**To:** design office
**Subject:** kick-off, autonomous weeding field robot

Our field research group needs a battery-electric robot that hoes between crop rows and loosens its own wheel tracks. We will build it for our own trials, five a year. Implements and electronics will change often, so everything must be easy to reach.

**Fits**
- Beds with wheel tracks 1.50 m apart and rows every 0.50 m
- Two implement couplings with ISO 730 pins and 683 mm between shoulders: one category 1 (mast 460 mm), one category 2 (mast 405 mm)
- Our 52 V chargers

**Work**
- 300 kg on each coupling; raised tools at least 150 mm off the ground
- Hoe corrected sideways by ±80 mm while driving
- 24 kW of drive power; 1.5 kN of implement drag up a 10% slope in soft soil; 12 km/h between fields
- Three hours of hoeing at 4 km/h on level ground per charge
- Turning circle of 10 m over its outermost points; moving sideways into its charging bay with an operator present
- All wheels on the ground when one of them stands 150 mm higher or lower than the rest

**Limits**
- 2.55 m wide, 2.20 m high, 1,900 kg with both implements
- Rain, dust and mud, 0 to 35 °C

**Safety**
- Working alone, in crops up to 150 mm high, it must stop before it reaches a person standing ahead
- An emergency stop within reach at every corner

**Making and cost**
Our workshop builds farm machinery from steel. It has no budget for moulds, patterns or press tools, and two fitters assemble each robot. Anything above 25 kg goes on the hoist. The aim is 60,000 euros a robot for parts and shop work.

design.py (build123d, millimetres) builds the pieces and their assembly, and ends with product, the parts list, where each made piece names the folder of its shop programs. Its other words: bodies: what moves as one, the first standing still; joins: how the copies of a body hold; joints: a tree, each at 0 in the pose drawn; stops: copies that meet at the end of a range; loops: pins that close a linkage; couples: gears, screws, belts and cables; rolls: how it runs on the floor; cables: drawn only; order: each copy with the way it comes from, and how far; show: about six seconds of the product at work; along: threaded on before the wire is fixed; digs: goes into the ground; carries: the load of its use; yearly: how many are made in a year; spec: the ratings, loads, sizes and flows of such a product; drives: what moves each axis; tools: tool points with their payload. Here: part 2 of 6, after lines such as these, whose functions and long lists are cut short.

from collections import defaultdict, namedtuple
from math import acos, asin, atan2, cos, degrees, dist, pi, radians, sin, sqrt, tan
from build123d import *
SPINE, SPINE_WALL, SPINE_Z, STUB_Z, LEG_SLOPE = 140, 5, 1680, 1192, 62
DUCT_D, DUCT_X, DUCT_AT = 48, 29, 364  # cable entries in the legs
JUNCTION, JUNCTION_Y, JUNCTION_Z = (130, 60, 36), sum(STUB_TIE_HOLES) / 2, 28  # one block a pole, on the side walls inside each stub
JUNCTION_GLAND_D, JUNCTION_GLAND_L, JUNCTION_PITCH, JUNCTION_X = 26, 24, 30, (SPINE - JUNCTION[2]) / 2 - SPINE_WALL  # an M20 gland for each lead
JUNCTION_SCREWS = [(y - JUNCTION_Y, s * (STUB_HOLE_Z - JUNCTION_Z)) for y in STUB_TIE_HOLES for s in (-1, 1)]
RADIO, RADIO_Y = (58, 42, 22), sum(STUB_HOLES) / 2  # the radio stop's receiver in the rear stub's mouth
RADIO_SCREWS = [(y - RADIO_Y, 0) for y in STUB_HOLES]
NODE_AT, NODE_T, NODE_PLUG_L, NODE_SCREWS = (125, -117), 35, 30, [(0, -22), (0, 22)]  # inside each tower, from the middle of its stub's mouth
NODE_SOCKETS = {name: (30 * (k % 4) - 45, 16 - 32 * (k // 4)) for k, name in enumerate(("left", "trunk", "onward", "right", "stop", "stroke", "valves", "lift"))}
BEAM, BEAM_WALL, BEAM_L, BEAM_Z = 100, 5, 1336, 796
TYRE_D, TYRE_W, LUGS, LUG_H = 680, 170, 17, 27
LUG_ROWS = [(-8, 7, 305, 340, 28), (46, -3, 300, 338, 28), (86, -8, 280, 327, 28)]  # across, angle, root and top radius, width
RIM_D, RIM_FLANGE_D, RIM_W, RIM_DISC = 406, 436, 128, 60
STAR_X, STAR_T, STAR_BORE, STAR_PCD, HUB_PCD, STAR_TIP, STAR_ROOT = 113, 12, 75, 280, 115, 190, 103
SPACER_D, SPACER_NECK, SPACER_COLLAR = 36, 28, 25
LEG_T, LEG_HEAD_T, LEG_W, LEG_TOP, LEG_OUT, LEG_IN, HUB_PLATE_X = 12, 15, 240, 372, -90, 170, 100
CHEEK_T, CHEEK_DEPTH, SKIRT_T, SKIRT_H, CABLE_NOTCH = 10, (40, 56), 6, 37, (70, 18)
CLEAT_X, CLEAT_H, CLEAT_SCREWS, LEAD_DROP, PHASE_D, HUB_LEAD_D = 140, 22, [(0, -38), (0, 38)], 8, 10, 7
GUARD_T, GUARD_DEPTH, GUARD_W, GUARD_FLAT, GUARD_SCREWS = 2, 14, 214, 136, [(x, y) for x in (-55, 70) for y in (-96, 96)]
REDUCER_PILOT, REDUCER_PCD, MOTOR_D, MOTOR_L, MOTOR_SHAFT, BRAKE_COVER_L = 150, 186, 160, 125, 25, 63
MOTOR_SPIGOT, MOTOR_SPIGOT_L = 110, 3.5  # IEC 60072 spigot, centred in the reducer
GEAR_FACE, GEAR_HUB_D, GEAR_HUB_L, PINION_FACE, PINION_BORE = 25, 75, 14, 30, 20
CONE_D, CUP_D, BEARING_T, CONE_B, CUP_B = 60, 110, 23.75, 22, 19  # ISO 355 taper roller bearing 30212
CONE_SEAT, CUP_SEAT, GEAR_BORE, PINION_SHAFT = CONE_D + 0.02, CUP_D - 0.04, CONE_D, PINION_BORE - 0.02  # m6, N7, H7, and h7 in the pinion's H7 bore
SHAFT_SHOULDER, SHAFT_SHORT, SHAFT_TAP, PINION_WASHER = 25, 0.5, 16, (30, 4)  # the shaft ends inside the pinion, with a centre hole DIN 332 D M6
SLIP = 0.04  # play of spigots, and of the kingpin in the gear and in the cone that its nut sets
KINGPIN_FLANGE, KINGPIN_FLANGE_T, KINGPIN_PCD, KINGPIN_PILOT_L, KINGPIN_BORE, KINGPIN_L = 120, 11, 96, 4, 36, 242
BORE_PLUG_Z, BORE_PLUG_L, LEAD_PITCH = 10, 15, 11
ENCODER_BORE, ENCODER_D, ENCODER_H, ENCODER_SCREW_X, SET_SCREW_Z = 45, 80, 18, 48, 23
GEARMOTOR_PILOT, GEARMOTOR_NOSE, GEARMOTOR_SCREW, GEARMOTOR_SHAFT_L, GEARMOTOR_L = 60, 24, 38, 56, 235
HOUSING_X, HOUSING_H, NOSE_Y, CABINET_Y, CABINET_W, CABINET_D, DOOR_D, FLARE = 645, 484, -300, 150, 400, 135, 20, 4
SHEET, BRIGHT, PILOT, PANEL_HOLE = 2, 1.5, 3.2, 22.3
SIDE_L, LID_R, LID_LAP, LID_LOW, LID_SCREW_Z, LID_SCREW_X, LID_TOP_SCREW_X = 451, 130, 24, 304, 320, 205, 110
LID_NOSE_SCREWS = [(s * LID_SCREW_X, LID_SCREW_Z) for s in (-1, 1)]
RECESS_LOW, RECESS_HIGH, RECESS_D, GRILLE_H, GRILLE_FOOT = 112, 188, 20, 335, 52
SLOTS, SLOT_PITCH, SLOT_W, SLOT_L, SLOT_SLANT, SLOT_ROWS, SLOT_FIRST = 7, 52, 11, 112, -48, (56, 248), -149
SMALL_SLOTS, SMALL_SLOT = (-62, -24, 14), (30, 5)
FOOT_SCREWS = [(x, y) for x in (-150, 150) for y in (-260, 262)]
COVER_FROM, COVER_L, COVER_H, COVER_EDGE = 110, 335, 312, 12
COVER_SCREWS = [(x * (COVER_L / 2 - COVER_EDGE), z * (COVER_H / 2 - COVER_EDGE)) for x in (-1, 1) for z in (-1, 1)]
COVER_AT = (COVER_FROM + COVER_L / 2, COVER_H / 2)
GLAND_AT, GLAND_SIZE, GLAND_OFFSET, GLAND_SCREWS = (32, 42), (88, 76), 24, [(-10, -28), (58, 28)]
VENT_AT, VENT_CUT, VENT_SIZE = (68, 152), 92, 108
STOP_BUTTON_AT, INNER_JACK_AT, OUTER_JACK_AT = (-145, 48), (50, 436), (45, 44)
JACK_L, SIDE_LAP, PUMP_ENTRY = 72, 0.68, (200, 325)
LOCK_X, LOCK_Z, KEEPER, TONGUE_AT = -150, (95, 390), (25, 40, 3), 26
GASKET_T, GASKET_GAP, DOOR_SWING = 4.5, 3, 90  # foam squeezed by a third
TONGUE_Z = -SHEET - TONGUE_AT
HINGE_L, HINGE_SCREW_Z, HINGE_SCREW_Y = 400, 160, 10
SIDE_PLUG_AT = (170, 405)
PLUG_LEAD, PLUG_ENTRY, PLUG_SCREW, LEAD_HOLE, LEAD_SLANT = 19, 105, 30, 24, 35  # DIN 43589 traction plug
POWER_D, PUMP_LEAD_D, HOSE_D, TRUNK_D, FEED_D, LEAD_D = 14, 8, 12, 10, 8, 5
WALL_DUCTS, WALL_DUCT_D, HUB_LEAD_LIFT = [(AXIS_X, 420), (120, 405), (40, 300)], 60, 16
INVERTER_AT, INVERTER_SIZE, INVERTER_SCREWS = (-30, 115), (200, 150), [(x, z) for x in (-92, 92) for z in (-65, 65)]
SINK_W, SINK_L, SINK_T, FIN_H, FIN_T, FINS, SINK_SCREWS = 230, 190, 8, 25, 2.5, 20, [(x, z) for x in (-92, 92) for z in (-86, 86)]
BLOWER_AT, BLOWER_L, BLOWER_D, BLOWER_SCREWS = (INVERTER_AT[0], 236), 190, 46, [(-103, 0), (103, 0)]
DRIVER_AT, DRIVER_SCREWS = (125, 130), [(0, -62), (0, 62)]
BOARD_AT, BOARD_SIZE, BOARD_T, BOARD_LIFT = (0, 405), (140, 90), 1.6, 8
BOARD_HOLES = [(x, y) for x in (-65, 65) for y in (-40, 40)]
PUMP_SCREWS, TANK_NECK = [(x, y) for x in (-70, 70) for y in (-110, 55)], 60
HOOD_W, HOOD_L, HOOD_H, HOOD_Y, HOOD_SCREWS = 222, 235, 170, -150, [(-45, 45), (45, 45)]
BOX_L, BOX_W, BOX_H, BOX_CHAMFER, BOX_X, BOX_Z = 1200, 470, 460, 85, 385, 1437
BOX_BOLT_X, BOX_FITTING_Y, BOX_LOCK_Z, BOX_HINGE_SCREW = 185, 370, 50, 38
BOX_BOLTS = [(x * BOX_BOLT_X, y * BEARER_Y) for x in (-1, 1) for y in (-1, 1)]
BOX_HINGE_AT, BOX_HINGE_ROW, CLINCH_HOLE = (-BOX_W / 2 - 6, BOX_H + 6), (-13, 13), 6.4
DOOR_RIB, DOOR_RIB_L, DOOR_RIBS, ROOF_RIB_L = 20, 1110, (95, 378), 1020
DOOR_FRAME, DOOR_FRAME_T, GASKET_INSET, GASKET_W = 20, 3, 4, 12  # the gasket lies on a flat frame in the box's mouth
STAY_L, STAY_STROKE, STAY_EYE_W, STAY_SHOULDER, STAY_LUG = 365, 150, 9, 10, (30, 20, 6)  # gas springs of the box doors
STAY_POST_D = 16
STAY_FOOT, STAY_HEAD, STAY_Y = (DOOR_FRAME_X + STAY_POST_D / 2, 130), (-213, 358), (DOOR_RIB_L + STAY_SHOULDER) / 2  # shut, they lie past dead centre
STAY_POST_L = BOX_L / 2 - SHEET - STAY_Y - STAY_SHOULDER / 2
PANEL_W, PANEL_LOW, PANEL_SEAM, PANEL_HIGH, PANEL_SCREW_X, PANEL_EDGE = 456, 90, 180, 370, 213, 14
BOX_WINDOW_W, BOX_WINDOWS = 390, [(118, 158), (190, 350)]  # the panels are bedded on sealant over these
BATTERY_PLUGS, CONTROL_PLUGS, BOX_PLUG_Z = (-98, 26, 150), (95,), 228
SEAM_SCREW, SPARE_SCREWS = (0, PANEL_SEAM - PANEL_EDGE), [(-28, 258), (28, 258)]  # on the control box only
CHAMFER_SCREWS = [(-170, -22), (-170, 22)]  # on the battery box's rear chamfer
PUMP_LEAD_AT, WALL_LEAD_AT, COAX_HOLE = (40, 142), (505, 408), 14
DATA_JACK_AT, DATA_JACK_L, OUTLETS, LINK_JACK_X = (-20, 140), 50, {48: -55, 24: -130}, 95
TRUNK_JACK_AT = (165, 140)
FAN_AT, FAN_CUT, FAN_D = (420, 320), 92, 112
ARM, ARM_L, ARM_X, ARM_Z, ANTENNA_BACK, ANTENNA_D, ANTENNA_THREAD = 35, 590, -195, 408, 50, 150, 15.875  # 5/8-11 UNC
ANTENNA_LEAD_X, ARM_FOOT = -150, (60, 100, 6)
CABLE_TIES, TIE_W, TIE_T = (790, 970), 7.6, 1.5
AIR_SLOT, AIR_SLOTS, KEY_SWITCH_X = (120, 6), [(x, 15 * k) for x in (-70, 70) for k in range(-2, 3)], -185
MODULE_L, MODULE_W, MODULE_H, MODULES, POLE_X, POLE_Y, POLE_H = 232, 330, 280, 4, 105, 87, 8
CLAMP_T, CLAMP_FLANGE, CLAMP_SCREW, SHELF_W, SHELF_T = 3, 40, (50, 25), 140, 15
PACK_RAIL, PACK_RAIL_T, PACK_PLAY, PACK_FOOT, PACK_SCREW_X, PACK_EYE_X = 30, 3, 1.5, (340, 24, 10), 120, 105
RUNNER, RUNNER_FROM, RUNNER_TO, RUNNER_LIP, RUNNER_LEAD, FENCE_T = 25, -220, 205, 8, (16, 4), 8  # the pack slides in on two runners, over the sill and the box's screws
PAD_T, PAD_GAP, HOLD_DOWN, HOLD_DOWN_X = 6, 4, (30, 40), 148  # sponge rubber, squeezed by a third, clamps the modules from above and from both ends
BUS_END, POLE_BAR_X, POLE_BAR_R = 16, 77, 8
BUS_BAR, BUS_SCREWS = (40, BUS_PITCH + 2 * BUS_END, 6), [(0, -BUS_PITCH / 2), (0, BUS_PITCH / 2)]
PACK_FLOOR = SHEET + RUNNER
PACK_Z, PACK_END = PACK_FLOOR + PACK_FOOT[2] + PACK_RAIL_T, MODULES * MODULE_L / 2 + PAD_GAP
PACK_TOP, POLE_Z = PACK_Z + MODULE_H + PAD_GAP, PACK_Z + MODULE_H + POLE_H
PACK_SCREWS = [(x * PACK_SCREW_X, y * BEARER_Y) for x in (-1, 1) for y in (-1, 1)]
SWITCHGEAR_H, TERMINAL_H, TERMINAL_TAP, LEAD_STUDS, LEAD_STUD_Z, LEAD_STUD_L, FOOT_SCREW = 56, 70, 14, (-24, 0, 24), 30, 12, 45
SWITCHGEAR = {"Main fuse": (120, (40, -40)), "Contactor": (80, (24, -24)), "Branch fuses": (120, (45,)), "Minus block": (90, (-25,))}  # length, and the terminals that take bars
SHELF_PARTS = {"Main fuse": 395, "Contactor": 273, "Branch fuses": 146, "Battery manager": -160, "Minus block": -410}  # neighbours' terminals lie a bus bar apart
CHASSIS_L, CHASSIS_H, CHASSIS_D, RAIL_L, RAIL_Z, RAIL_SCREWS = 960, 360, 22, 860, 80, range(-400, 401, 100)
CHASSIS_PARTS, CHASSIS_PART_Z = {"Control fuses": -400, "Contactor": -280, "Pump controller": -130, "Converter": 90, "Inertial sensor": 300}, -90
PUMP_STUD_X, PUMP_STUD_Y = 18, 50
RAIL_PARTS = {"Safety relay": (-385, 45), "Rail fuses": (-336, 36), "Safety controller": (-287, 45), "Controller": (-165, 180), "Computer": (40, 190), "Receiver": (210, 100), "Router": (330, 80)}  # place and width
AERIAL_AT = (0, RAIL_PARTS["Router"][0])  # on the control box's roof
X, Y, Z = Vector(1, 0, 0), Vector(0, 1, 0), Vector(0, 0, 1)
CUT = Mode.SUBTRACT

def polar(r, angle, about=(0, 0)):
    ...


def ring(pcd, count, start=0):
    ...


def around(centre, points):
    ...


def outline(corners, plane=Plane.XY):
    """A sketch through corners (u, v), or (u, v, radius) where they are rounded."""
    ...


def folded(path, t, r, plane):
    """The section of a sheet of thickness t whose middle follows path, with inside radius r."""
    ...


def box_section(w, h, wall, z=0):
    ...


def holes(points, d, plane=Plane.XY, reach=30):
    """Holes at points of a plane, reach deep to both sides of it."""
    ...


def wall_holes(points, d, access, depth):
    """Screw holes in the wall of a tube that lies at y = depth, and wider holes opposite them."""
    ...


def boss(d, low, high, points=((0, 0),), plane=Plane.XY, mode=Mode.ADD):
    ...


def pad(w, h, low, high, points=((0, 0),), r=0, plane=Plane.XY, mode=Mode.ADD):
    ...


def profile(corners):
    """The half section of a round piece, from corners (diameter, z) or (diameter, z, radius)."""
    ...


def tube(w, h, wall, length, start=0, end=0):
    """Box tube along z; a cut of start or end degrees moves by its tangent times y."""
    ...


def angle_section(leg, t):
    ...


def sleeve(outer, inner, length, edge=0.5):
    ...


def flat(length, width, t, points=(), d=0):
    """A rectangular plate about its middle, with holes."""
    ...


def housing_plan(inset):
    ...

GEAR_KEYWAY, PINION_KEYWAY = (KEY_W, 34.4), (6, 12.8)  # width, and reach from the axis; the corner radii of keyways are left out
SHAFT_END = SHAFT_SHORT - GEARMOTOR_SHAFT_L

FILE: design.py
def make_steering_shaft():
    with BuildPart() as shaft:
        boss(PINION_SHAFT, SHAFT_END, 0)
        chamfer(shaft.edges().sort_by(Axis.Z)[0], 0.5)
        boss(SHAFT_SHOULDER, PINION_FACE - GEARMOTOR_SHAFT_L, 39.9)
        holes([(0, 0)], 6, Plane.XY.offset(SHAFT_END), SHAFT_TAP)
        pad(6, PINION_KEYWAY[0], 2 - GEARMOTOR_SHAFT_L, 28 - GEARMOTOR_SHAFT_L, [(9.5, 0)])
    return shaft.part


def make_steering_encoder():
    with BuildPart() as encoder:
        boss(ENCODER_D, 0, ENCODER_H)
        pad(2 * ENCODER_SCREW_X + 12, 14, 0, 0.5, r=4)  # spring stator coupling
        boss(8, 0, 3, [(-ENCODER_SCREW_X, 0), (ENCODER_SCREW_X, 0)])
        Hole(ENCODER_BORE / 2 + 6.05)
        holes([(-ENCODER_SCREW_X, 0), (ENCODER_SCREW_X, 0)], 4.5)
    return encoder.part


def make_encoder_hub():
    with BuildPart() as hub:
        add(sleeve(ENCODER_BORE + 12, ENCODER_BORE + 0.05, SET_SCREW_Z + 5))
        holes([(0, SET_SCREW_Z)], 4, Plane.YZ.offset(-ENCODER_BORE / 2), 8)
    return hub.part


def make_limit_switch():
    with BuildPart() as switch:
        boss(12, -26, 30)
        boss(9, 30, 40)
    return switch.part


def make_switch_nut():
    with BuildPart() as nut:
        hexagon(17, 4)
        Hole(6)
    return nut.part


# Legs and wheel drives

def make_leg_head():
    with BuildPart() as plate:
        pad(LEG_IN - LEG_OUT, LEG_W, 0, LEG_HEAD_T, [((LEG_IN + LEG_OUT) / 2, 0)])
        holes([(0, 0)], CONE_D + 0.3)
        holes(ring(KINGPIN_PCD, 6, 30), 11)
        holes(around((CLEAT_X, 0), CLEAT_SCREWS) + GUARD_SCREWS, 6)
    return plate.part


def make_lead_cleat():
    with BuildPart() as cleat:
        pad(20, 96, 0, CLEAT_H, r=3)
        with BuildSketch(Plane.YZ):
            with Locations((0, LEAD_DROP)):
                SlotCenterToCenter(2 * LEAD_PITCH, PHASE_D)
        extrude(amount=10, both=True, mode=CUT)
        holes([(-24, LEAD_DROP), (24, LEAD_DROP)], HUB_LEAD_D, Plane.YZ)
        holes(CLEAT_SCREWS, 6.6)
    return cleat.part


def make_lead_guard():
    with BuildPart() as guard:
        start, z = LEG_OUT + SKIRT_T + 2, -GUARD_T / 2
        half = [(GUARD_W / 2, z), (GUARD_FLAT / 2 + GUARD_DEPTH, z), (GUARD_FLAT / 2, z - GUARD_DEPTH)]
        extrude(folded(half + [(-u, v) for u, v in half[::-1]], GUARD_T, GUARD_T, Plane.YZ.offset(start)), HUB_PLATE_X - 2 - start)
        holes(GUARD_SCREWS, 6.6)
    return guard.part


def make_leg_cheek():
    with BuildPart() as plate:
        low = LEG_TOP - SKIRT_H
        extrude(outline([(LEG_OUT, LEG_TOP), (LEG_IN, LEG_TOP), (LEG_IN, 235, 20), (LEG_IN + 20, 195, 20), (LEG_IN + 20, 155, 10), (HUB_PLATE_X + CHEEK_DEPTH[1], 125, 20), (HUB_PLATE_X + CHEEK_DEPTH[0], 0), (HUB_PLATE_X, 0),
                         (HUB_PLATE_X, low, 20), (LEG_OUT, low)]), CHEEK_T / 2, both=True)
    return plate.part


def make_leg_skirt():
    with BuildPart() as plate:
        half = LEG_W / 2 - CHEEK_T
        extrude(outline([(-half, 0), (half, 0), (half, -SKIRT_H), (half - 20, -SKIRT_H), (0, -8, 200), (20 - half, -SKIRT_H), (-half, -SKIRT_H)]), SKIRT_T / 2, both=True)
    return plate.part


def make_hub_plate():
    with BuildPart() as plate:
        with BuildSketch():
            Rectangle(LEG_W - 2 * CHEEK_T, LEG_TOP, align=(Align.CENTER, Align.MIN))
            Circle(LEG_W / 2 - CHEEK_T)
            with Locations((0, LEG_TOP)):
                RectangleRounded(CABLE_NOTCH[0], 2 * CABLE_NOTCH[1], 8, mode=CUT)
        extrude(amount=LEG_T / 2, both=True)
        holes([(0, 0)], REDUCER_PILOT + 0.3)
        holes(ring(REDUCER_PCD, 8), 13)
    return plate.part


def make_reducer_case():
    with BuildPart() as case:
        recess = MOTOR_SPIGOT_L + 1 - LEG_T
        revolve(profile([(40, recess), (MOTOR_SPIGOT, recess), (MOTOR_SPIGOT, -LEG_T + 0.5), (REDUCER_PILOT - 2, -LEG_T + 0.5), (REDUCER_PILOT, -LEG_T + 1.5), (REDUCER_PILOT, 0), (212, 0), (212, 20), (160, 20), (160, 175), (120, 175), (120, 160), (130, 160), (130, 20), (40, 20)]))
        holes(ring(REDUCER_PCD, 8), 12, reach=20)
    return case.part


HUB_FACE = HUB_PLATE_X + STAR_X


def make_reducer_hub():
    with BuildPart() as hub:
        revolve(profile([(0, 95), (129.9, 95), (129.9, 159.9), (119.9, 159.9), (119.9, 177), (150, 177), (150, HUB_FACE), (STAR_BORE, HUB_FACE), (STAR_BORE, HUB_FACE + 14), (STAR_BORE - 4, HUB_FACE + 16), (0, HUB_FACE + 16)]))
        boss(43, 25, 95, ring(85, 3))  # planets
        holes(ring(HUB_PCD, 4, 45), 12, Plane.XY.offset(HUB_FACE), 25)
    return hub.part


def make_reducer_sun():
    with BuildPart() as sun:
        boss(39.9, -10, 94.7)
        boss(MOTOR_SHAFT, -10, 26.3, mode=CUT)
        pad(8, 8, -10, 26.3, [(12, 0)], mode=CUT)
    return sun.part


def make_motor_case():
    with BuildPart() as case:
        boss(MOTOR_D, 0, MOTOR_L)
        boss(MOTOR_SPIGOT - SLIP, -MOTOR_SPIGOT_L, 0)
        chamfer(case.edges().sort_by(Axis.Z)[0], 0.5)
        with BuildSketch():
            for angle in (45, 135):
                SlotCenterToCenter(REDUCER_PCD, 30, rotation=angle)
        extrude(amount=12)
        pad(34, 80, 45, 120, [(MOTOR_D / 2 + 5, 0)], 6)  # terminal box
        boss(148, 15, MOTOR_L - 15, mode=CUT)
        Hole(26)
        holes(ring(REDUCER_PCD, 4, 45), 13, reach=12)
    return case.part


def make_motor_stator():
    return sleeve(148, 96, 80, 4)


def make_motor_bearing():
    return sleeve(52, MOTOR_SHAFT + 0.06, 15, 1)


def make_motor_rotor():
    with BuildPart() as rotor:
        boss(MOTOR_SHAFT, -38, MOTOR_L + 55)
        boss(32, 15.1, MOTOR_L - 15.1)
        boss(94, 28, MOTOR_L - 28)
        pad(7, 8, -36, -6, [(12, 0)])
    return rotor.part


def make_brake_body():
    with BuildPart() as brake:
        boss(124, 12, 42)
        boss(10, 0, 12, ring(112, 3))
        Hole(18)
    return brake.part


def make_brake_disc():
    return sleeve(98, MOTOR_SHAFT, 11.6)


def make_motor_encoder():
    return sleeve(56, MOTOR_SHAFT + 1, 14)


def make_brake_cover():
    with BuildPart() as cover:
        revolve(profile([(MOTOR_D, 0), (MOTOR_D, BRAKE_COVER_L, 8), (0, BRAKE_COVER_L), (0, BRAKE_COVER_L - 3), (MOTOR_D - 6, BRAKE_COVER_L - 3, 5), (MOTOR_D - 6, 0)]))
    return cover.part


def make_wheel_star():
    with BuildPart() as star:
        extrude(outline([(*polar(STAR_ROOT, 30 * k), 60) if k % 2 else (*polar(STAR_TIP, 30 * k), 24) for k in range(12)]), STAR_T)
        holes([(0, 0)], STAR_BORE + 0.3)
        holes(ring(HUB_PCD, 4, 45), 13)
        holes(ring(STAR_PCD, 6), 15)
    return star.part


def make_wheel_spacer():
    with BuildPart() as spacer:
        top = STAR_X - RIM_DISC
        revolve(profile([(15, 0), (SPACER_D - 2, 0), (SPACER_D, 1), (SPACER_D, SPACER_COLLAR), (SPACER_NECK, SPACER_COLLAR + 2), (SPACER_NECK, top - 1), (SPACER_NECK - 2, top), (15, top)]))
    return spacer.part


def make_rim():
    with BuildPart() as rim:
        half = RIM_W / 2
        outer = [(RIM_D - 40, 18), (RIM_D, 36), (RIM_D, half), (RIM_FLANGE_D, half), (RIM_FLANGE_D, half + 8), (RIM_D - 8, half + 4), (RIM_D - 8, 38), (RIM_D - 46, 21)]
        revolve(profile(outer + [(d, -z) for d, z in outer[::-1]]))
        boss(RIM_D - 4, RIM_DISC - 5, RIM_DISC)
        boss(34, RIM_DISC - 18, RIM_DISC - 5, ring(STAR_PCD, 6))
        Hole(100)
        holes(ring(STAR_PCD + 12, 6, 30), 72, Plane.XY.offset(RIM_DISC), 6)
        holes(ring(STAR_PCD, 6), 14, Plane.XY.offset(RIM_DISC), 20)
    return rim.part


def tyre_lug(side):
    with BuildPart() as lug:
        for z, angle, root, top, width in LUG_ROWS:
            with BuildSketch(Plane.XY.offset(side * z).rotated((0, 0, angle))):
                Polygon((root, -width / 2 - 7), (top, -width / 2), (top, width / 2), (root, width / 2 + 7), align=None)
        loft(ruled=True)
    return lug.part


def make_tyre():
    with BuildPart() as tyre:
        crown, half, bead = TYRE_D - 2 * LUG_H, TYRE_W / 2 + 4, RIM_W / 2
        outside = [(RIM_D, bead - 12), (RIM_D, bead), (RIM_FLANGE_D + 2, bead), (RIM_D + 100, half, 60), (crown, half - 6, 38)]
        inside = [(crown - 26, half - 50, 30), (RIM_D + 124, half - 12, 30)]
        section = inside + outside
        revolve(profile(section + [(c[0], -c[1], *c[2:]) for c in section[::-1]]))
        for side in (1, -1):
            lug = tyre_lug(side)
            with PolarLocations(0, LUGS, 90 / LUGS * side):
                add(lug)
    return tyre.part


# Corner housings

def side_outline():
    """A side panel from the cabinet to the nose."""
    return outline([(-SIDE_LAP, 0), (SIDE_L, 0), (SIDE_L, HOUSING_H, LID_R + 0.5), (-SIDE_LAP, HOUSING_H)])


def plug_holes(points, angle=90):
    """Screw and lead holes of traction sockets whose leads point along angle."""
    for point in points:
        holes([polar(s * PLUG_SCREW, angle, point) for s in (-1, 1)], PILOT)
        holes([polar(s * PLUG_LEAD, angle + 90, polar(PLUG_ENTRY, angle, point)) for s in (-1, 1)], LEAD_HOLE)

def make_outer_panel():
    with BuildPart() as panel:
        extrude(side_outline(), SHEET / 2, both=True)
        pad(COVER_L - 50, COVER_H - 50, -SHEET, SHEET, [COVER_AT], 15, mode=CUT)  # service opening
        holes(around(COVER_AT, COVER_SCREWS) + around(GLAND_AT, GLAND_SCREWS), PILOT)
        holes([GLAND_AT], 30)
    return panel.part


def make_inner_panel():
    with BuildPart() as panel:
        extrude(side_outline(), SHEET / 2, both=True)
        pad(BEAM + 14, 2 * BEAM + 4, -SHEET, SHEET, [(CABINET_Y, 0)], 6, mode=CUT)
        plug_holes([SIDE_PLUG_AT], 180)
    return panel.part


def make_pump_panel():
    with BuildPart() as panel:
        add(make_inner_panel())
        holes([PUMP_ENTRY], LEAD_HOLE)
    return panel.part


def make_left_grille():
    with BuildPart() as grille:
        y, z = NOSE_Y + SHEET / 2, SHEET / 2
        extrude(folded([(y + GRILLE_FOOT, z), (y, z), (y, RECESS_LOW), (y + RECESS_D, RECESS_LOW), (y + RECESS_D, RECESS_HIGH), (y, RECESS_HIGH), (y, GRILLE_H)], SHEET, SHEET, Plane.YZ), CABINET_W, both=True)
        extrude(housing_plan(SHEET + 0.05), HOUSING_H, mode=Mode.INTERSECT)
        with BuildSketch(Plane.XZ.offset(-NOSE_Y)):
            with Locations(*[(SLOT_FIRST + k * SLOT_PITCH, row) for k in range(SLOTS) for row in SLOT_ROWS]):
                SlotOverall(SLOT_L, SLOT_W, rotation=SLOT_SLANT)
            with Locations(*[(x, (RECESS_LOW + RECESS_HIGH) / 2) for x in SMALL_SLOTS]):
                SlotOverall(*SMALL_SLOT, rotation=90)
        extrude(amount=-2 * RECESS_D, mode=CUT)
        holes([p for p in FOOT_SCREWS if p[1] < 0], 7, reach=SHEET)
        holes(LID_NOSE_SCREWS, PILOT, Plane.XZ.offset(-y))  # pilots for the lid's 4.2 tapping screws
    return grille.part


def make_right_grille():
    return mirror(make_left_grille(), Plane.YZ)


def make_reflector():
    with BuildPart() as strip:
        pad(400, 92, 0, 3, r=4)
    return strip.part


def tray(depth):
    with BuildPart() as piece:
        x, z, y, relief = CABINET_W / 2 - SHEET / 2, HOUSING_H - SHEET / 2, SHEET / 2, 3 * SHEET
        extrude(folded([(-x, depth), (-x, y), (x, y), (x, depth)], SHEET, SHEET, Plane.XY.offset(relief)), HOUSING_H - 2 * relief)
        extrude(folded([(depth, y), (y, y), (y, z), (depth, z)], SHEET, SHEET, Plane.YZ), CABINET_W / 2 - relief, both=True)
        pad(SHEET, depth - relief, SHEET + 0.2, HOUSING_H - SHEET - 0.2, [(s * x, (depth + relief) / 2) for s in (-1, 1)])  # the flanges meet corner to corner
        for low in (0, HOUSING_H - SHEET):
            pad(CABINET_W - 2 * SHEET - 0.4, depth - relief, low, low + SHEET, [(0, (depth + relief) / 2)])
    return piece.part


def make_left_cabinet():
    with BuildPart() as cabinet:
        outer, inner, top = Plane.YZ.offset(-CABINET_W / 2), Plane.YZ.offset(CABINET_W / 2), Plane.XY.offset(HOUSING_H)
        add(tray(CABINET_D - GASKET_GAP))
        holes(WALL_DUCTS, WALL_DUCT_D, Plane.XZ)
        pad(INVERTER_SIZE[0] + 4, INVERTER_SIZE[1] + 4, -SHEET, 0, [INVERTER_AT], 6, Plane.XZ, CUT)  # the inverter lies on its heat sink through this window
        holes(around(INVERTER_AT, SINK_SCREWS), 4.5, Plane.XZ)
        holes(around(BLOWER_AT, BLOWER_SCREWS) + around(DRIVER_AT, DRIVER_SCREWS), PILOT, Plane.XZ)
        holes(around(BOARD_AT, BOARD_HOLES), 4.2, Plane.XZ)
        pad(VENT_CUT, VENT_CUT, 0, SHEET, [VENT_AT], plane=outer, mode=CUT)
        holes([OUTER_JACK_AT], PANEL_HOLE, outer)
        holes([INNER_JACK_AT], PANEL_HOLE, inner)
        holes([(CABINET_D - HINGE_SCREW_Y, HOUSING_H / 2 + s * HINGE_SCREW_Z) for s in (-1, 1)], PILOT, inner)
        holes([STOP_BUTTON_AT], PANEL_HOLE, top)
        holes([(s * LID_TOP_SCREW_X, LID_LAP - 10) for s in (-1, 1)], PILOT, top)
        holes([(x, y - CABINET_Y) for x, y in FOOT_SCREWS if y > 0], 7)
    return cabinet.part


def make_right_cabinet():
    return mirror(make_left_cabinet(), Plane.YZ)


def make_cabinet_door():
    with BuildPart() as door:
        add(tray(DOOR_D))
        holes([(LOCK_X, HOUSING_H / 2 + s * (LOCK_Z[1] - LOCK_Z[0]) / 2) for s in (-1, 1)], PANEL_HOLE, Plane.XZ)
        holes([(DOOR_D - HINGE_SCREW_Y, HOUSING_H / 2 + s * HINGE_SCREW_Z) for s in (-1, 1)], PILOT, Plane.YZ.offset(CABINET_W / 2))
    return door.part


def make_door_gasket():
    with BuildPart() as gasket:
        pad(CABINET_W, HOUSING_H, -GASKET_T, 0)
        pad(CABINET_W - 2 * SHEET, HOUSING_H - 2 * SHEET, 0, 7)
        pad(CABINET_W - 16, HOUSING_H - 16, -GASKET_T, 7, mode=CUT)
    return gasket.part


def make_keeper():
    return flat(*KEEPER)


def make_lid():
    with BuildPart() as lid:
        y, z = NOSE_Y - BRIGHT / 2, HOUSING_H + BRIGHT / 2
        extrude(folded([(CABINET_Y + LID_LAP, z), (y, z), (y, LID_LOW)], BRIGHT, LID_R, Plane.YZ), CABINET_W, both=True)
        extrude(housing_plan(0), 2 * HOUSING_H, mode=Mode.INTERSECT)
        holes([(s * LID_TOP_SCREW_X, CABINET_Y + LID_LAP - 10) for s in (-1, 1)], 5, Plane.XY.offset(z))
        holes([(0, 0)], PANEL_HOLE, Plane.XY.offset(z))
        holes(LID_NOSE_SCREWS, 5, Plane.XZ.offset(-y))
    return lid.part


def make_pump_lid():
    with BuildPart() as lid:
        add(make_lid())
        holes(PUMP_SCREWS, 9, Plane.XY.offset(HOUSING_H))
    return lid.part


def make_pump_tray():
    with BuildPart() as plate:
        ends = (PUMP_SCREWS[0][1] - 25, PUMP_SCREWS[1][1] + 25)
        pad(2 * CABINET_W, ends[1] - ends[0], -4, 4, [(0, sum(ends) / 2)])
        extrude(housing_plan(SHEET + 0.05), 4, both=True, mode=Mode.INTERSECT)
        pad(340, ends[1] - ends[0] - 90, -4, 4, [(0, sum(ends) / 2)], 20, mode=CUT)
        holes(PUMP_SCREWS, 8)
    return plate.part


def make_side_cover():
    with BuildPart() as cover:
        pad(COVER_L, COVER_H, -BRIGHT / 2, BRIGHT / 2, r=4)
        holes(COVER_SCREWS, 5)
    return cover.part


def make_gland_plate():
    with BuildPart() as plate:
        pad(*GLAND_SIZE, -2.5, 2.5, [(GLAND_OFFSET, 0)], 4)
        holes([(0, 0)], 5)
        holes(GLAND_SCREWS, 5)
    return plate.part


def make_filter_vent():
    with BuildPart() as vent:
        pad(VENT_SIZE, VENT_SIZE, 0, 8, r=5)
        pad(VENT_SIZE - 20, 5, 3, 8, [(0, 11 * k) for k in range(-4, 4)], mode=CUT)
        pad(VENT_CUT - 0.4, VENT_CUT - 0.4, -28, 0)
        pad(VENT_CUT + 1, 20, -SHEET - 3, -SHEET)  # catches
        pad(VENT_CUT - 4, VENT_CUT - 4, -28, 4, mode=CUT)
        pad(VENT_CUT - 4, 8, -28, -25)
        boss(40, -25, -6)  # fan motor
    return vent.part


def make_stop_button():
    with BuildPart() as button:
        revolve(profile([(0, -45), (20, -45), (20, -16), (22, -16), (22, 0), (36, 0), (36, 8), (26, 10), (26, 14), (38, 14), (38, 40, 6), (0, 40)]))
    return button.part


def make_panel_nut():
    with BuildPart() as nut:
        with BuildSketch():
            RegularPolygon(13.5, 6, major_radius=False)
            Circle(11, mode=CUT)
        extrude(amount=6)
    return nut.part


def grommet(d, wall=SHEET):
    with BuildPart() as piece:
        revolve(profile([(d - 3, 2), (d + 5, 2, 1), (d + 5, 0), (d, 0), (d, -wall), (d + 4, -wall), (d - 1, -wall - 2.5), (d - 3, -wall - 2.5)]))
    return piece.part


def make_lead_gland():
    with BuildPart() as gland:
        add(grommet(WALL_DUCT_D))
        boss(WALL_DUCT_D - 2, -SHEET - 2.5, 2)
        with BuildSketch():
            SlotCenterToCenter(2 * LEAD_PITCH, PHASE_D)
        extrude(amount=10, both=True, mode=CUT)
        holes([(0, -HUB_LEAD_LIFT)], HUB_LEAD_D)
    return gland.part


def make_key_switch():
    with BuildPart() as switch:
        revolve(profile([(0, -28), (20, -28), (20, -14), (22, -14), (22, 0), (30, 0), (28, 9), (0, 9)]))
        pad(10, 2, 3, 9, mode=CUT)
    return switch.part


def make_duct_grommet():
    return grommet(WALL_DUCT_D)


def make_spine_grommet():
    return grommet(DUCT_D, SPINE_WALL)


def sealing_grommet(d, lead, slant=0, pair=False):
    """A grommet that closes round its lead, or round a pair of them."""
    with BuildPart() as piece:
        add(grommet(d))
        boss(d - 2, -SHEET - 2.5, 2)
        with BuildSketch(Plane.XY.offset(-SHEET / 2).rotated((slant, 0, 0))):
            SlotCenterToCenter(lead, lead) if pair else Circle(lead / 2)
        extrude(amount=d / 2, both=True, mode=CUT)
    return piece.part


def make_lead_grommet():
    return sealing_grommet(LEAD_HOLE, POWER_D, LEAD_SLANT)


def make_pump_grommet():
    return sealing_grommet(LEAD_HOLE, PUMP_LEAD_D, pair=True)


def make_data_grommet():
    return sealing_grommet(LEAD_HOLE, LEAD_D)


def make_coax_grommet():
    return sealing_grommet(COAX_HOLE, LEAD_D)


def make_signal_lamp():
    with BuildPart() as lamp:
        revolve(profile([(0, -16), (22, -16), (22, 0), (54, 0), (54, 12), (52, 12), (52, 42, 24), (0, 42)]))
    return lamp.part


def make_radio_dome():
    with BuildPart() as dome:
        revolve(profile([(0, -16), (22, -16), (22, 0), (134, 0), (124, 80, 12), (0, 80)]))
    return dome.part


def make_mobile_aerial():
    with BuildPart() as aerial:
        revolve(profile([(0, -16), (22, -16), (22, 0), (80, 0), (76, 18, 8), (0, 18)]))
    return aerial.part


def make_data_jack():
    with BuildPart() as jack:
        revolve(profile([(0, -14), (22, -14), (22, 0), (28, 0), (28, 4), (20, 4), (20, 30), (15, 32), (11, DATA_JACK_L), (0, DATA_JACK_L)]))
    return jack.part


def make_signal_jack():
    with BuildPart() as jack:
        boss(22, -14, 0)
        revolve(profile([(0, 0), (34, 0), (34, 5), (26, 5), (26, 16), (30, 16), (30, 34), (26, 34), (24, 56), (18, 56), (16, JACK_L), (0, JACK_L)]))
    return jack.part


def make_door_lock():
    with BuildPart() as lock:
        pad(34, 48, 0, 5, r=4)
        boss(22, TONGUE_Z + 0.2, 8)
        Hole(7.05)
    return lock.part


def make_lock_spindle():
    with BuildPart() as spindle:
        boss(14, TONGUE_Z, -2)
        pad(7, 7, -2, 4)
        pad(8, 8, TONGUE_Z - 2.8, TONGUE_Z)
        holes([(0, 0)], 6, Plane.XY.offset(TONGUE_Z), 10)
    return spindle.part


def make_lock_tongue():
    with BuildPart() as tongue:
        pad(45, 19, TONGUE_Z - 3, TONGUE_Z, [(12.5, 0)], 6)
        for s in (-1, 1):  # ramps of 20 degrees draw the door onto its gasket
            extrude(outline([(s * 3.5, TONGUE_Z), (s * 9.5, TONGUE_Z), (s * 9.5, TONGUE_Z - 2.2)], Plane.YZ.offset(12)), 25, mode=CUT)
        pad(8.1, 8.1, TONGUE_Z - 3, TONGUE_Z, mode=CUT)
    return tongue.part


def make_hinge_leaf():
    with BuildPart() as leaf:
        knuckle = HINGE_L / 10
        pad(12.8, HINGE_L, 0, 1.5, [(8.6, 0)])
        for k in range(-5, 5, 2):
            pad(3, knuckle - 0.4, 0, 1.5, [(1.5, -(k + 0.5) * knuckle)])
            boss(5, k * knuckle + 0.1, (k + 1) * knuckle - 0.1, [(0, 3)], Plane.XZ)
        holes([(HINGE_SCREW_Y, v * HINGE_SCREW_Z) for v in (-1, 1)], 4.5)
    return leaf.part


def make_inverter():
    with BuildPart() as unit:
        pad(*INVERTER_SIZE, 0, 4, r=6)
        pad(168, 146, 4, 62, r=8)
        boss(16, 62, 72, [(x, 55) for x in range(-60, 61, 30)])  # U, V, W, minus, plus
        holes(INVERTER_SCREWS, 4.5)
    return unit.part


def sink_section():
    fins = [((k + 0.5) / FINS - 0.5) * SINK_W for k in range(FINS)]
    comb = [(x + s * FIN_T / 2, SINK_T + h) for x in fins for s, h in ((-1, 0), (-1, FIN_H), (1, FIN_H), (1, 0))]
    return [(SINK_W / 2, SINK_T), (SINK_W / 2, 0), (-SINK_W / 2, 0), (-SINK_W / 2, SINK_T), *comb]  # the roots of the fins are drawn sharp


def make_heat_sink():
    with BuildPart() as sink:
        extrude(outline(sink_section()), SINK_L / 2, both=True)
        holes(INVERTER_SCREWS + SINK_SCREWS, 4, Plane.XZ, SINK_T)
    return sink.part


def make_blower():
    with BuildPart() as blower:
        pad(BLOWER_L + 32, 24, 0, 3, r=4)
        pad(BLOWER_L, BLOWER_D, 0, BLOWER_D)
        fillet(blower.edges().filter_by(Axis.X).group_by(Axis.Z)[-1], 10)
        pad(BLOWER_L - 30, BLOWER_D, 4, BLOWER_D, [(0, -4)], mode=CUT)
        boss(30, -BLOWER_L / 2, BLOWER_L / 2, [(0, BLOWER_D / 2)], Plane.YZ)  # the drum's blades are left out
        holes(BLOWER_SCREWS, 4.5)
    return blower.part


def make_steering_driver():
    with BuildPart() as unit:
        pad(80, 140, 0, 3, r=4)
        pad(78, 108, 3, 42, r=4)
        holes(DRIVER_SCREWS, 4.5)
    return unit.part


def make_corner_board():
    with BuildPart() as board:
        pad(*BOARD_SIZE, 0, BOARD_T)
        holes(BOARD_HOLES, 3.2)
    return board.part


def make_standoff():
    with BuildPart() as post:
        boss(4.2, 0, BOARD_LIFT)
        Hole(1.5)
    return post.part


def make_power_socket():
    with BuildPart() as socket:
        pad(76, 100, 0, 36, r=5)
        pad(86, 14, 0, 30, [(0, -30), (0, 42)], 2)
        boss(9, 36, 39, [(s * 28, y) for s in (-1, 1) for y in (12, 36)])  # screws of the lead clamp
        boss(10, 3, 36, [(0, -PLUG_SCREW), (0, PLUG_SCREW)], mode=CUT)
        holes([(0, -PLUG_SCREW), (0, PLUG_SCREW)], 4.5)
    return socket.part


def make_power_plug():
    with BuildPart() as plug:
        pad(80, 48, 1, 36, [(0, -74)], 5)
        pad(86, 112, 36, 46, [(0, -116)], 18)  # handle
        pad(64, 76, 36, 46, [(0, -124)], 9, mode=CUT)
    return plug.part


def make_power_pack():
    with BuildPart() as pack:
        pad(170, 200, 0, 6, [(0, -28)], 8)
        pad(112, 70, 6, HOOD_H, [(0, 45)], 4)  # pump and valve block
        boss(114, -10, 135, [(0, 90)], Plane.XZ)  # motor
        boss(TANK_NECK, -95, -80, [(0, 66)], Plane.XZ)  # the tank is pushed on this spigot; its O-ring and band are left out
        boss(26, -125, -80, [(x, 152) for x in (-36, 0, 36)], Plane.XZ)  # ISO 7241-A couplers
        holes(PUMP_SCREWS, 9, reach=6)
        holes([(0, -5)], 28, reach=6)
        holes(HOOD_SCREWS, 6, Plane.XY.offset(HOOD_H), 16)
    return pack.part


def make_oil_tank():
    with BuildPart() as tank:
        pad(190, 160, 8, 124, [(0, 160)])
        fillet(tank.edges(), 26)
        boss(38, 124, 148, [(48, 190)])  # filler and breather
        boss(TANK_NECK, -95, -80, [(0, 66)], Plane.XZ, CUT)
    return tank.part


def make_pump_hood():
    with BuildPart() as hood:
        x, z = (HOOD_W - BRIGHT) / 2, HOOD_H + BRIGHT / 2
        extrude(folded([(-x, 0), (-x, z), (x, z), (x, 0)], BRIGHT, BRIGHT, Plane.XZ.offset(-HOOD_Y)), -HOOD_L)
        holes(HOOD_SCREWS, 6.6, Plane.XY.offset(z))
    return hood.part


def make_hood_end():
    with BuildPart() as plate:
        pad(HOOD_W - 1, HOOD_H + 1, -BRIGHT / 2, BRIGHT / 2, [(0, (HOOD_H + 1) / 2)], 2)
    return plate.part


def make_junction_block():
    with BuildPart() as block:
        length, high, deep = JUNCTION
        pad(length, high, 0, deep, r=4)
        for way, glands in ((1, [(0, deep / 2)]), (-1, [(s * JUNCTION_PITCH / 2, deep / 2) for s in (-1, 1)])):  # the feed, and the two branches
            reach = sorted((way * length / 2, way * (length / 2 + JUNCTION_GLAND_L)))
            boss(JUNCTION_GLAND_D, *reach, glands, Plane.YZ)
            boss(POWER_D, *reach, glands, Plane.YZ, CUT)
        holes(JUNCTION_SCREWS, 6, reach=9)
    return block.part


def make_radio_receiver():
    with BuildPart() as receiver:
        pad(*RADIO[:2], 0, RADIO[2], r=3)
        boss(12, -RADIO[0] / 2 - 8, -RADIO[0] / 2, [(s * 10, RADIO[2] / 2) for s in (-1, 1)], Plane.YZ)  # aerial socket and keyed plug
        holes(RADIO_SCREWS, 6, reach=9)
    return receiver.part


def make_axle_node():
    with BuildPart() as node:
        pad(130, 70, 0, NODE_T, r=6)
        boss(20, NODE_T, NODE_T + 12, NODE_SOCKETS.values())  # keyed sockets
        boss(15, NODE_T + 12, NODE_T + NODE_PLUG_L, NODE_SOCKETS.values())  # their plugs
        holes(NODE_SCREWS, 6, reach=14)
    return node.part


def make_whip_aerial():
    with BuildPart() as aerial:
        pad(50, 36, 0, 4, [(-8, 0)], 3)
        pad(18, 22, 4, 24, [(-22, 6)], 3)
        boss(11, -70, -17, [(-22, 14)], Plane.XZ)
        boss(4, -250, -70, [(-22, 14)], Plane.XZ)
        holes([(0, 0)], 6.6)
    return aerial.part


# Overhead boxes

def octagon(inset=0):
    y, c = BOX_L / 2, BOX_CHAMFER + inset * tan(pi / 8)
    half = [(y - c, inset), (y - inset, c), (y - inset, BOX_H - c), (y - c, BOX_H - inset)]
    return outline([(u, v, 2 * SHEET) for u, v in half] + [(-u, v, 2 * SHEET) for u, v in half[::-1]])


def panel_screws(low, high):
    rows = (low + PANEL_EDGE, high - PANEL_EDGE)
    return [(x * PANEL_SCREW_X, z) for x in (-1, 1) for z in rows] + [(0, rows[low == PANEL_SEAM])]


PANEL_SCREWS = panel_screws(PANEL_LOW, PANEL_SEAM) + panel_screws(PANEL_SEAM, PANEL_HIGH)
OUTLET_PLANE = Plane((0, (BOX_CHAMFER - BOX_L) / 2, BOX_CHAMFER / 2), x_dir=X, z_dir=-Y - Z)
AIR_PLANE = Plane((0, (BOX_L - BOX_CHAMFER) / 2, BOX_CHAMFER / 2), x_dir=X, z_dir=Y - Z)


def half_shell(way, door_side):
    with BuildPart() as shell:
        y, z, c = (BOX_L - SHEET) / 2, (BOX_H - SHEET) / 2, BOX_CHAMFER - SHEET / 2 * (1 - tan(pi / 8))
        half = [(y, 0), (y, z - c), (y - c, z)]
        extrude(folded([(u, BOX_H / 2 + way * v) for u, v in half + [(-u, v) for u, v in half[::-1]]], SHEET, SHEET, Plane.YZ), BOX_W / 2 - SHEET, both=True)
        pad(2 * GASKET_GAP, BOX_L + 2, -1, BOX_H + 1, [(door_side * (BOX_W / 2 - SHEET), 0)], mode=CUT)
        for low, high in BOX_WINDOWS:
            pad(BOX_WINDOW_W, high - low, -SHEET, SHEET, [(0, (low + high) / 2)], 10, Plane.XZ.offset(y), CUT)
        holes(PANEL_SCREWS, PILOT, Plane.XZ.offset(y), SHEET)
    return shell.part


def vented_tub():
    with BuildPart() as tub:
        add(half_shell(-1, -1))
        holes(BOX_BOLTS, 11)
        pad(*AIR_SLOT, -5, 5, AIR_SLOTS, 2, AIR_PLANE, CUT)
        holes([(LINK_JACK_X, 0)], PANEL_HOLE, OUTLET_PLANE, 5)
        holes([(KEY_SWITCH_X, 0)], PANEL_HOLE, AIR_PLANE, 5)
    return tub.part


def make_battery_tub():
    with BuildPart() as tub:
        add(vented_tub())
        holes(PACK_SCREWS, 9)
        holes(CHAMFER_SCREWS, PILOT, OUTLET_PLANE, 5)
    return tub.part


def make_control_tub():
    with BuildPart() as tub:
        add(vented_tub())
        holes([(x, 0) for x in OUTLETS.values()], PANEL_HOLE, OUTLET_PLANE, 5)
        holes([SEAM_SCREW], PILOT, Plane.XZ.offset(BOX_L / 2), SHEET)
        mirror(about=Plane.YZ, mode=Mode.REPLACE)
    return tub.part


def roof(side):
    with BuildPart() as piece:
        add(half_shell(1, side))
        holes([(side * (BOX_W / 2 - BOX_HINGE_SCREW), s * BOX_FITTING_Y + y) for s in (-1, 1) for y in BOX_HINGE_ROW], CLINCH_HOLE, Plane.XY.offset(BOX_H))
    return piece.part


ARM_ROOT = BOX_L / 2 - (ARM_Z - BOX_H + BOX_CHAMFER)
ARM_START = ARM_ROOT + ARM_FOOT[2] * sqrt(2)
ANTENNA_Y = ARM_START + ARM_L - ANTENNA_BACK


def make_battery_roof():
    with BuildPart() as piece:
        add(roof(-1))
        holes([(ANTENNA_LEAD_X, 0)], COAX_HOLE, Plane((0, ARM_ROOT, ARM_Z), x_dir=X, z_dir=Y + Z), 5)
    return piece.part


def make_control_roof():
    with BuildPart() as piece:
        add(roof(1))
        holes([AERIAL_AT], PANEL_HOLE, Plane.XY.offset(BOX_H))
    return piece.part


def make_roof_rib():
    return tube(DOOR_RIB, DOOR_RIB, 2, ROOF_RIB_L)


def make_door_frame():
    with BuildPart() as frame:
        extrude(octagon(SHEET), DOOR_FRAME_T / 2, both=True)
        extrude(octagon(DOOR_FRAME), DOOR_FRAME_T, both=True, mode=CUT)
    return frame.part


def make_box_wall():
    with BuildPart() as wall:
        extrude(octagon(), SHEET / 2, both=True)
        holes([WALL_LEAD_AT], COAX_HOLE)
    return wall.part


def make_box_door():
    with BuildPart() as door:
        extrude(octagon(), SHEET / 2, both=True)
        holes([FAN_AT], FAN_CUT)
        holes([(s * BOX_FITTING_Y, BOX_LOCK_Z) for s in (-1, 1)], PANEL_HOLE)
        holes([(s * BOX_FITTING_Y + y, BOX_H - BOX_HINGE_SCREW) for s in (-1, 1) for y in BOX_HINGE_ROW], CLINCH_HOLE)
    return door.part


def make_door_rib():
    """Its ends are mitred to pass the corners of the door frame."""
    return tube(DOOR_RIB, DOOR_RIB, 2, DOOR_RIB_L - DOOR_RIB, -45, 45)


def make_stay_lug():
    return flat(*STAY_LUG, [(STAY_HEAD[0] + BOX_W / 2 - SHEET - STAY_LUG[0] / 2, 0)], 5)


def make_stay_post():
    with BuildPart() as piece:
        boss(STAY_POST_D, -STAY_POST_L, 0)
        holes([(0, 0)], 5, reach=15)
    return piece.part


def stay_eye(reach):
    boss(12, -STAY_EYE_W / 2, STAY_EYE_W / 2)
    pad(abs(reach), 9, -STAY_EYE_W / 2, STAY_EYE_W / 2, [(reach / 2, 0)])
    holes([(0, 0)], 6.1)


def make_stay_tube():
    with BuildPart() as piece:
        boss(15, -46 - STAY_STROKE, -22, plane=Plane.YZ)
        boss(13, -36 - STAY_STROKE, -28, plane=Plane.YZ, mode=CUT)
        boss(6.1, -46 - STAY_STROKE, -28, plane=Plane.YZ, mode=CUT)
        stay_eye(-22)
    return piece.part


def make_stay_rod():
    with BuildPart() as rod:
        piston = STAY_L - STAY_STROKE - 36
        boss(6, 16, piston, plane=Plane.YZ)
        boss(12.9, piston, piston + 8, plane=Plane.YZ)
        stay_eye(16)
    return rod.part


def box_door_swing():
    """The angle at which the gas springs are fully out."""
    (foot, low), (head, high) = ((dist(p, BOX_HINGE_AT), atan2(p[0] - BOX_HINGE_AT[0], BOX_HINGE_AT[1] - p[1])) for p in (STAY_FOOT, STAY_HEAD))
    return degrees(high - low + acos((foot ** 2 + head ** 2 - STAY_L ** 2) / (2 * foot * head)))


def make_box_gasket():
    with BuildPart() as gasket:
        extrude(octagon(GASKET_INSET), GASKET_T / 2, both=True)
        extrude(octagon(GASKET_INSET + GASKET_W), GASKET_T, both=True, mode=CUT)
    return gasket.part


def end_panel(low, high):
    with BuildPart() as panel:
        pad(PANEL_W, high - low - 2, -SHEET / 2, SHEET / 2, [(0, (low + high) / 2)], 3)
        holes(panel_screws(low, high), 5)
    return panel.part


def make_battery_panel():
    with BuildPart() as panel:
        add(end_panel(PANEL_SEAM, PANEL_HIGH))
        plug_holes([(x, BOX_PLUG_Z) for x in BATTERY_PLUGS])
    return panel.part


def make_control_panel():
    with BuildPart() as panel:
        add(end_panel(PANEL_SEAM, PANEL_HIGH))
        plug_holes([(x, BOX_PLUG_Z) for x in CONTROL_PLUGS])
        holes(SPARE_SCREWS, PILOT)
    return panel.part


def make_blank_panel():
    return end_panel(PANEL_LOW, PANEL_SEAM)


def make_data_panel():
    with BuildPart() as panel:
        add(end_panel(PANEL_LOW, PANEL_SEAM))
        holes([DATA_JACK_AT, TRUNK_JACK_AT], PANEL_HOLE)
        holes([PUMP_LEAD_AT], LEAD_HOLE)
        holes([SEAM_SCREW], 5)
    return panel.part


def make_box_hinge():
    with BuildPart() as hinge:
        pad(56, 48, 0, 4, [(24, 0)])
        boss(14, -24, 24, [(-6, 6)], Plane.XZ)
        boss(14.6, -10.1, 10.1, [(-6, 6)], Plane.XZ, CUT)
        holes([(BOX_HINGE_SCREW, y) for y in BOX_HINGE_ROW], 5.5)
    return hinge.part


def make_box_hinge_flap():
    with BuildPart() as flap:
        pad(4, 48, -56, -1, [(-2, 0)])
        pad(3, 20, -2, 2, [(-3.5, 0)])
        boss(14, -10, 10, [(-6, 6)], Plane.XZ)
        holes([(y, -BOX_HINGE_SCREW) for y in BOX_HINGE_ROW], 5.5, Plane.YZ)
    return flap.part


def make_box_lock():
    with BuildPart() as lock:
        boss(28, 0, 4)
        boss(22, TONGUE_Z + 0.2, 0)
        Hole(7.05)
    return lock.part


def make_box_fan():
    with BuildPart() as fan:
        revolve(profile([(FAN_D, 0), (FAN_D, 5), (88, 8), (84, 22), (78, 22), (78, -25), (FAN_CUT - 0.4, -25), (FAN_CUT - 0.4, -6), (FAN_CUT + 1, -SHEET), (FAN_CUT - 0.4, -SHEET), (FAN_CUT - 0.4, 0)]))
        with BuildSketch(Plane.XY.offset(12)):
            Circle(30)
            Circle(27, mode=CUT)
            for angle in (0, 60, 120):
                Rectangle(81, 6, rotation=angle)
        extrude(amount=6)
        boss(36, -20, 26)
    return fan.part


def make_outlet(volts):
    with BuildPart() as socket:
        revolve(profile([(0, -14), (22, -14), (22, 0), (62, 0), (62, 6), (54, 6), (54, 26), (60, 26), (60, 34, 4), (0, 34)]))
        pad(24, 10, 6, 34, [(0, 30)], 3)  # hinge of the flap
        boss(10, 6, 26, [polar(24, {24: -90, 48: -30}[volts])])  # the keyway lies at another hour for each voltage
    return socket.part


def make_antenna_arm():
    with BuildPart() as arm:
        add(tube(ARM, ARM, 2, ARM_L, 45))
        holes([(0, ARM_L - ANTENNA_BACK)], 16.5, Plane.XZ)
    return arm.part


def make_antenna_foot():
    return flat(*ARM_FOOT)


def make_cable_tie():
    with BuildPart() as tie:
        for t, mode in ((TIE_T, Mode.ADD), (0, CUT)):
            half, r = ARM / 2 + t, 4 + t
            extrude(outline([(-half, -half, r), (half, -half, r), (half + 8, 0, r), (half, half, r), (-half, half, r)]), TIE_W / 2, both=True, mode=mode)
        pad(10, 7, -6, 6, [(0, ARM / 2 + 3.5)], 1)  # ratchet head
    return tie.part


def make_antenna_sleeve():
    return sleeve(26, 16.5, ARM - 4, 0.2)


def make_antenna():
    with BuildPart() as disc:
        revolve(profile([(ANTENNA_THREAD, 0), (36, 0), (36, 18), (ANTENNA_D - 10, 32), (ANTENNA_D, 34), (ANTENNA_D, 44), (ANTENNA_D - 50, 62, 50), (0, 62), (0, 20), (ANTENNA_THREAD, 20)]))
    return disc.part

def make_battery_module():
    with BuildPart() as module:
        pad(MODULE_W, MODULE_L, 0, MODULE_H, r=4)
        pad(MODULE_W, 2, MODULE_H - 3, MODULE_H, [(0, k * MODULE_L / 4) for k in (-1, 0, 1)], mode=CUT)  # gaps between the four cells
        boss(26, MODULE_H, MODULE_H + POLE_H, [(POLE_X, -POLE_Y), (POLE_X, POLE_Y)])
        holes([(POLE_X, -POLE_Y), (POLE_X, POLE_Y)], 8, Plane.XY.offset(MODULE_H + POLE_H), 18)
    return module.part


def make_bus_bar():
    with BuildPart() as bar:
        pad(*BUS_BAR[:2], 0, BUS_BAR[2], r=5)
        holes(BUS_SCREWS, 9)
    return bar.part


POLE_BAR_RISE = PACK_TOP + SHELF_T + TERMINAL_H - POLE_Z


def make_pole_bar():
    """From an end pole of the pack up to a terminal in the middle of the shelf."""
    with BuildPart() as bar:
        w, _, t = BUS_BAR
        low, high = t / 2, POLE_BAR_RISE + t / 2
        extrude(folded([(POLE_X + BUS_END, low), (POLE_BAR_X, low), (POLE_BAR_X, high), (-BUS_END, high)], t, POLE_BAR_R, Plane.XZ), w / 2, both=True)
        holes([(0, 0), (POLE_X, 0)], 9, reach=POLE_BAR_RISE + t)
    return bar.part


def make_bus_cover():
    with BuildPart() as cover:
        w, length, t = BUS_BAR
        pad(w + 3, length + 3, -2, t + 11, r=3)
        pad(w, length, -2, t, mode=CUT)
        pad(w - 2, length - 2, t, t + 9.5, mode=CUT)
        pad(1, 20, -2, 0, [(-w / 2, 0), (w / 2, 0)])  # catches
        holes([(0, 0)], 3)
    return cover.part


def make_pack_foot():
    with BuildPart() as foot:
        (length, wide, t), (run, rise) = PACK_FOOT, RUNNER_LEAD
        half = [(-length / 2, wide / 2), (length / 2 - run, wide / 2), (length / 2, wide / 2 - rise)]
        extrude(outline(half + [(x, -y) for x, y in half[::-1]]), t / 2, both=True)
        holes([(-PACK_SCREW_X, 0), (PACK_SCREW_X, 0)], 8)
    return foot.part


def make_pack_runner():
    """It has a ramp at the door and a stop at the wall, and is the nut of the box's screws."""
    with BuildPart() as runner:
        stop, top, (run, rise) = PACK_FOOT[0] / 2, RUNNER + RUNNER_LIP, RUNNER_LEAD
        extrude(outline([(RUNNER_FROM, 0), (RUNNER_TO, 0), (RUNNER_TO, top), (stop, top), (stop, RUNNER), (RUNNER_FROM + run, RUNNER), (RUNNER_FROM, RUNNER - rise)], Plane.XZ), RUNNER / 2, both=True)
        holes([(-BOX_BOLT_X, 0), (BOX_BOLT_X, 0)], 10, reach=top)
        holes([(-PACK_SCREW_X, 0), (PACK_SCREW_X, 0)], 9)
    return runner.part


def make_runner_fence():
    return flat(2 * BOX_BOLT_X - 40, RUNNER, FENCE_T)


def make_hold_down():
    with BuildPart() as bar:
        extrude(box_section(*HOLD_DOWN, 3), PACK_END + CLAMP_FLANGE, both=True)
        wall_holes([(0, s * (PACK_END + CLAMP_SCREW[1])) for s in (-1, 1)], 9, 15, -HOLD_DOWN[1] / 2)
    return bar.part


def make_top_pad():
    return flat(20, MODULES * MODULE_L - 10, PAD_T)


def make_end_pad():
    return flat(MODULE_W - 80, MODULE_H - 80, PAD_T)


def make_battery_clamp():
    with BuildPart() as plate:
        y, z = CLAMP_T / 2, PACK_TOP - PACK_FLOOR - CLAMP_T / 2
        extrude(folded([(CLAMP_FLANGE, y), (y, y), (y, z), (CLAMP_FLANGE, z)], CLAMP_T, CLAMP_T, Plane.YZ), MODULE_W / 2, both=True)
        holes([(s * CLAMP_SCREW[0], CLAMP_SCREW[1]) for s in (-1, 1)], 7, Plane.XY.offset(z))
        holes([(s * x, CLAMP_SCREW[1]) for x in (PACK_EYE_X, HOLD_DOWN_X) for s in (-1, 1)], 9, Plane.XY.offset(z))
    return plate.part


def make_battery_rail():
    with BuildPart() as rail:
        extrude(angle_section(PACK_RAIL, PACK_RAIL_T), PACK_END, both=True)
    return rail.part


SHELF_SCREWS = [(x * CLAMP_SCREW[0], y * (PACK_END + CLAMP_SCREW[1])) for x in (-1, 1) for y in (-1, 1)]


def make_battery_shelf():
    with BuildPart() as shelf:
        pad(SHELF_W, 2 * (PACK_END + CLAMP_FLANGE + 5), 0, SHELF_T, r=8)
        holes(SHELF_SCREWS, 6.6)
        holes([(s * FOOT_SCREW, y) for y in SHELF_PARTS.values() for s in (-1, 1)], PILOT)
    return shelf.part


def footed(length, height, studs=()):
    with BuildPart() as unit:
        pad(2 * FOOT_SCREW + 16, min(length, 40), 0, 3, r=4)
        pad(2 * FOOT_SCREW - 18, length, 0, height, r=6)
        if studs:
            boss(14, height, height + 14, studs)
        holes([(-FOOT_SCREW, 0), (FOOT_SCREW, 0)], 4.5)
    return unit.part


def terminals(name):
    return [(0, y) for y in SWITCHGEAR[name][1]]


def switchgear(name, leads=False):
    """A unit with tapped terminals for bars on its top and, if it feeds the plugs, three studs on its rear face."""
    with BuildPart() as unit:
        length = SWITCHGEAR[name][0]
        add(footed(length, SWITCHGEAR_H))
        boss(26, SWITCHGEAR_H, TERMINAL_H, terminals(name))
        holes(terminals(name), 8, Plane.XY.offset(TERMINAL_H), TERMINAL_TAP)
        if leads:
            boss(14, length / 2, length / 2 + LEAD_STUD_L, [(x, LEAD_STUD_Z) for x in LEAD_STUDS], Plane.XZ)
    return unit.part


def make_contactor():
    return switchgear("Contactor")


def make_main_fuse():
    return switchgear("Main fuse")


def make_branch_fuses():
    return switchgear("Branch fuses", leads=True)


def make_minus_block():
    return switchgear("Minus block", leads=True)


def make_pump_controller():
    return footed(140, 56, [(x * PUMP_STUD_X, y * PUMP_STUD_Y) for x in (-1, 1) for y in (-1, 1)])


def make_control_fuses():
    return footed(100, 36, [(0, -32), (-24, 32), (0, 32), (24, 32)])


def make_battery_manager():
    return footed(220, 40)


def make_converter():
    return footed(210, 60)


def make_inertial_sensor():
    return footed(56, 26)


def make_chassis_plate():
    with BuildPart() as plate:
        z, x = (CHASSIS_H - SHEET) / 2, SHEET / 2
        extrude(folded([(CHASSIS_D, -z), (x, -z), (x, z), (CHASSIS_D, z)], SHEET, SHEET, Plane.XZ), CHASSIS_L / 2, both=True)
        holes([(y, RAIL_Z) for y in RAIL_SCREWS] + [(-y, CHASSIS_PART_Z + s * FOOT_SCREW) for y in CHASSIS_PARTS.values() for s in (-1, 1)], PILOT, Plane.YZ)
    return plate.part


def make_mounting_rail():
    with BuildPart() as rail:
        half = [(13.5, 0), (13.5, 6.5), (17.5, 6.5), (17.5, 7.5), (12.5, 7.5), (12.5, 1)]  # EN 60715, 35 x 7.5
        extrude(outline(half + [(-u, v) for u, v in half[::-1]], Plane.XZ), RAIL_L / 2, both=True)
        holes([(0, y) for y in RAIL_SCREWS], 5)
    return rail.part


def rail_unit(name, height):
    with BuildPart() as unit:
        width = RAIL_PARTS[name][1]
        pad(110, width, 4, height, r=3)
        pad(34, width, 4, 6.5, mode=CUT)
        pad(35, width, 6.5, 7.5, mode=CUT)
        pad(16, width, height - 20, height, [(-47, 0), (47, 0)], mode=CUT)  # terminal steps
    return unit.part


def make_safety_relay():
    return rail_unit("Safety relay", 115)


def make_rail_fuses():
    return rail_unit("Rail fuses", 90)


def make_safety_controller():
    return rail_unit("Safety controller", 115)


def make_controller():
    return rail_unit("Controller", 90)


def make_computer():
    return rail_unit("Computer", 130)


def make_receiver():
    return rail_unit("Receiver", 60)


def make_router():
    return rail_unit("Router", 80)
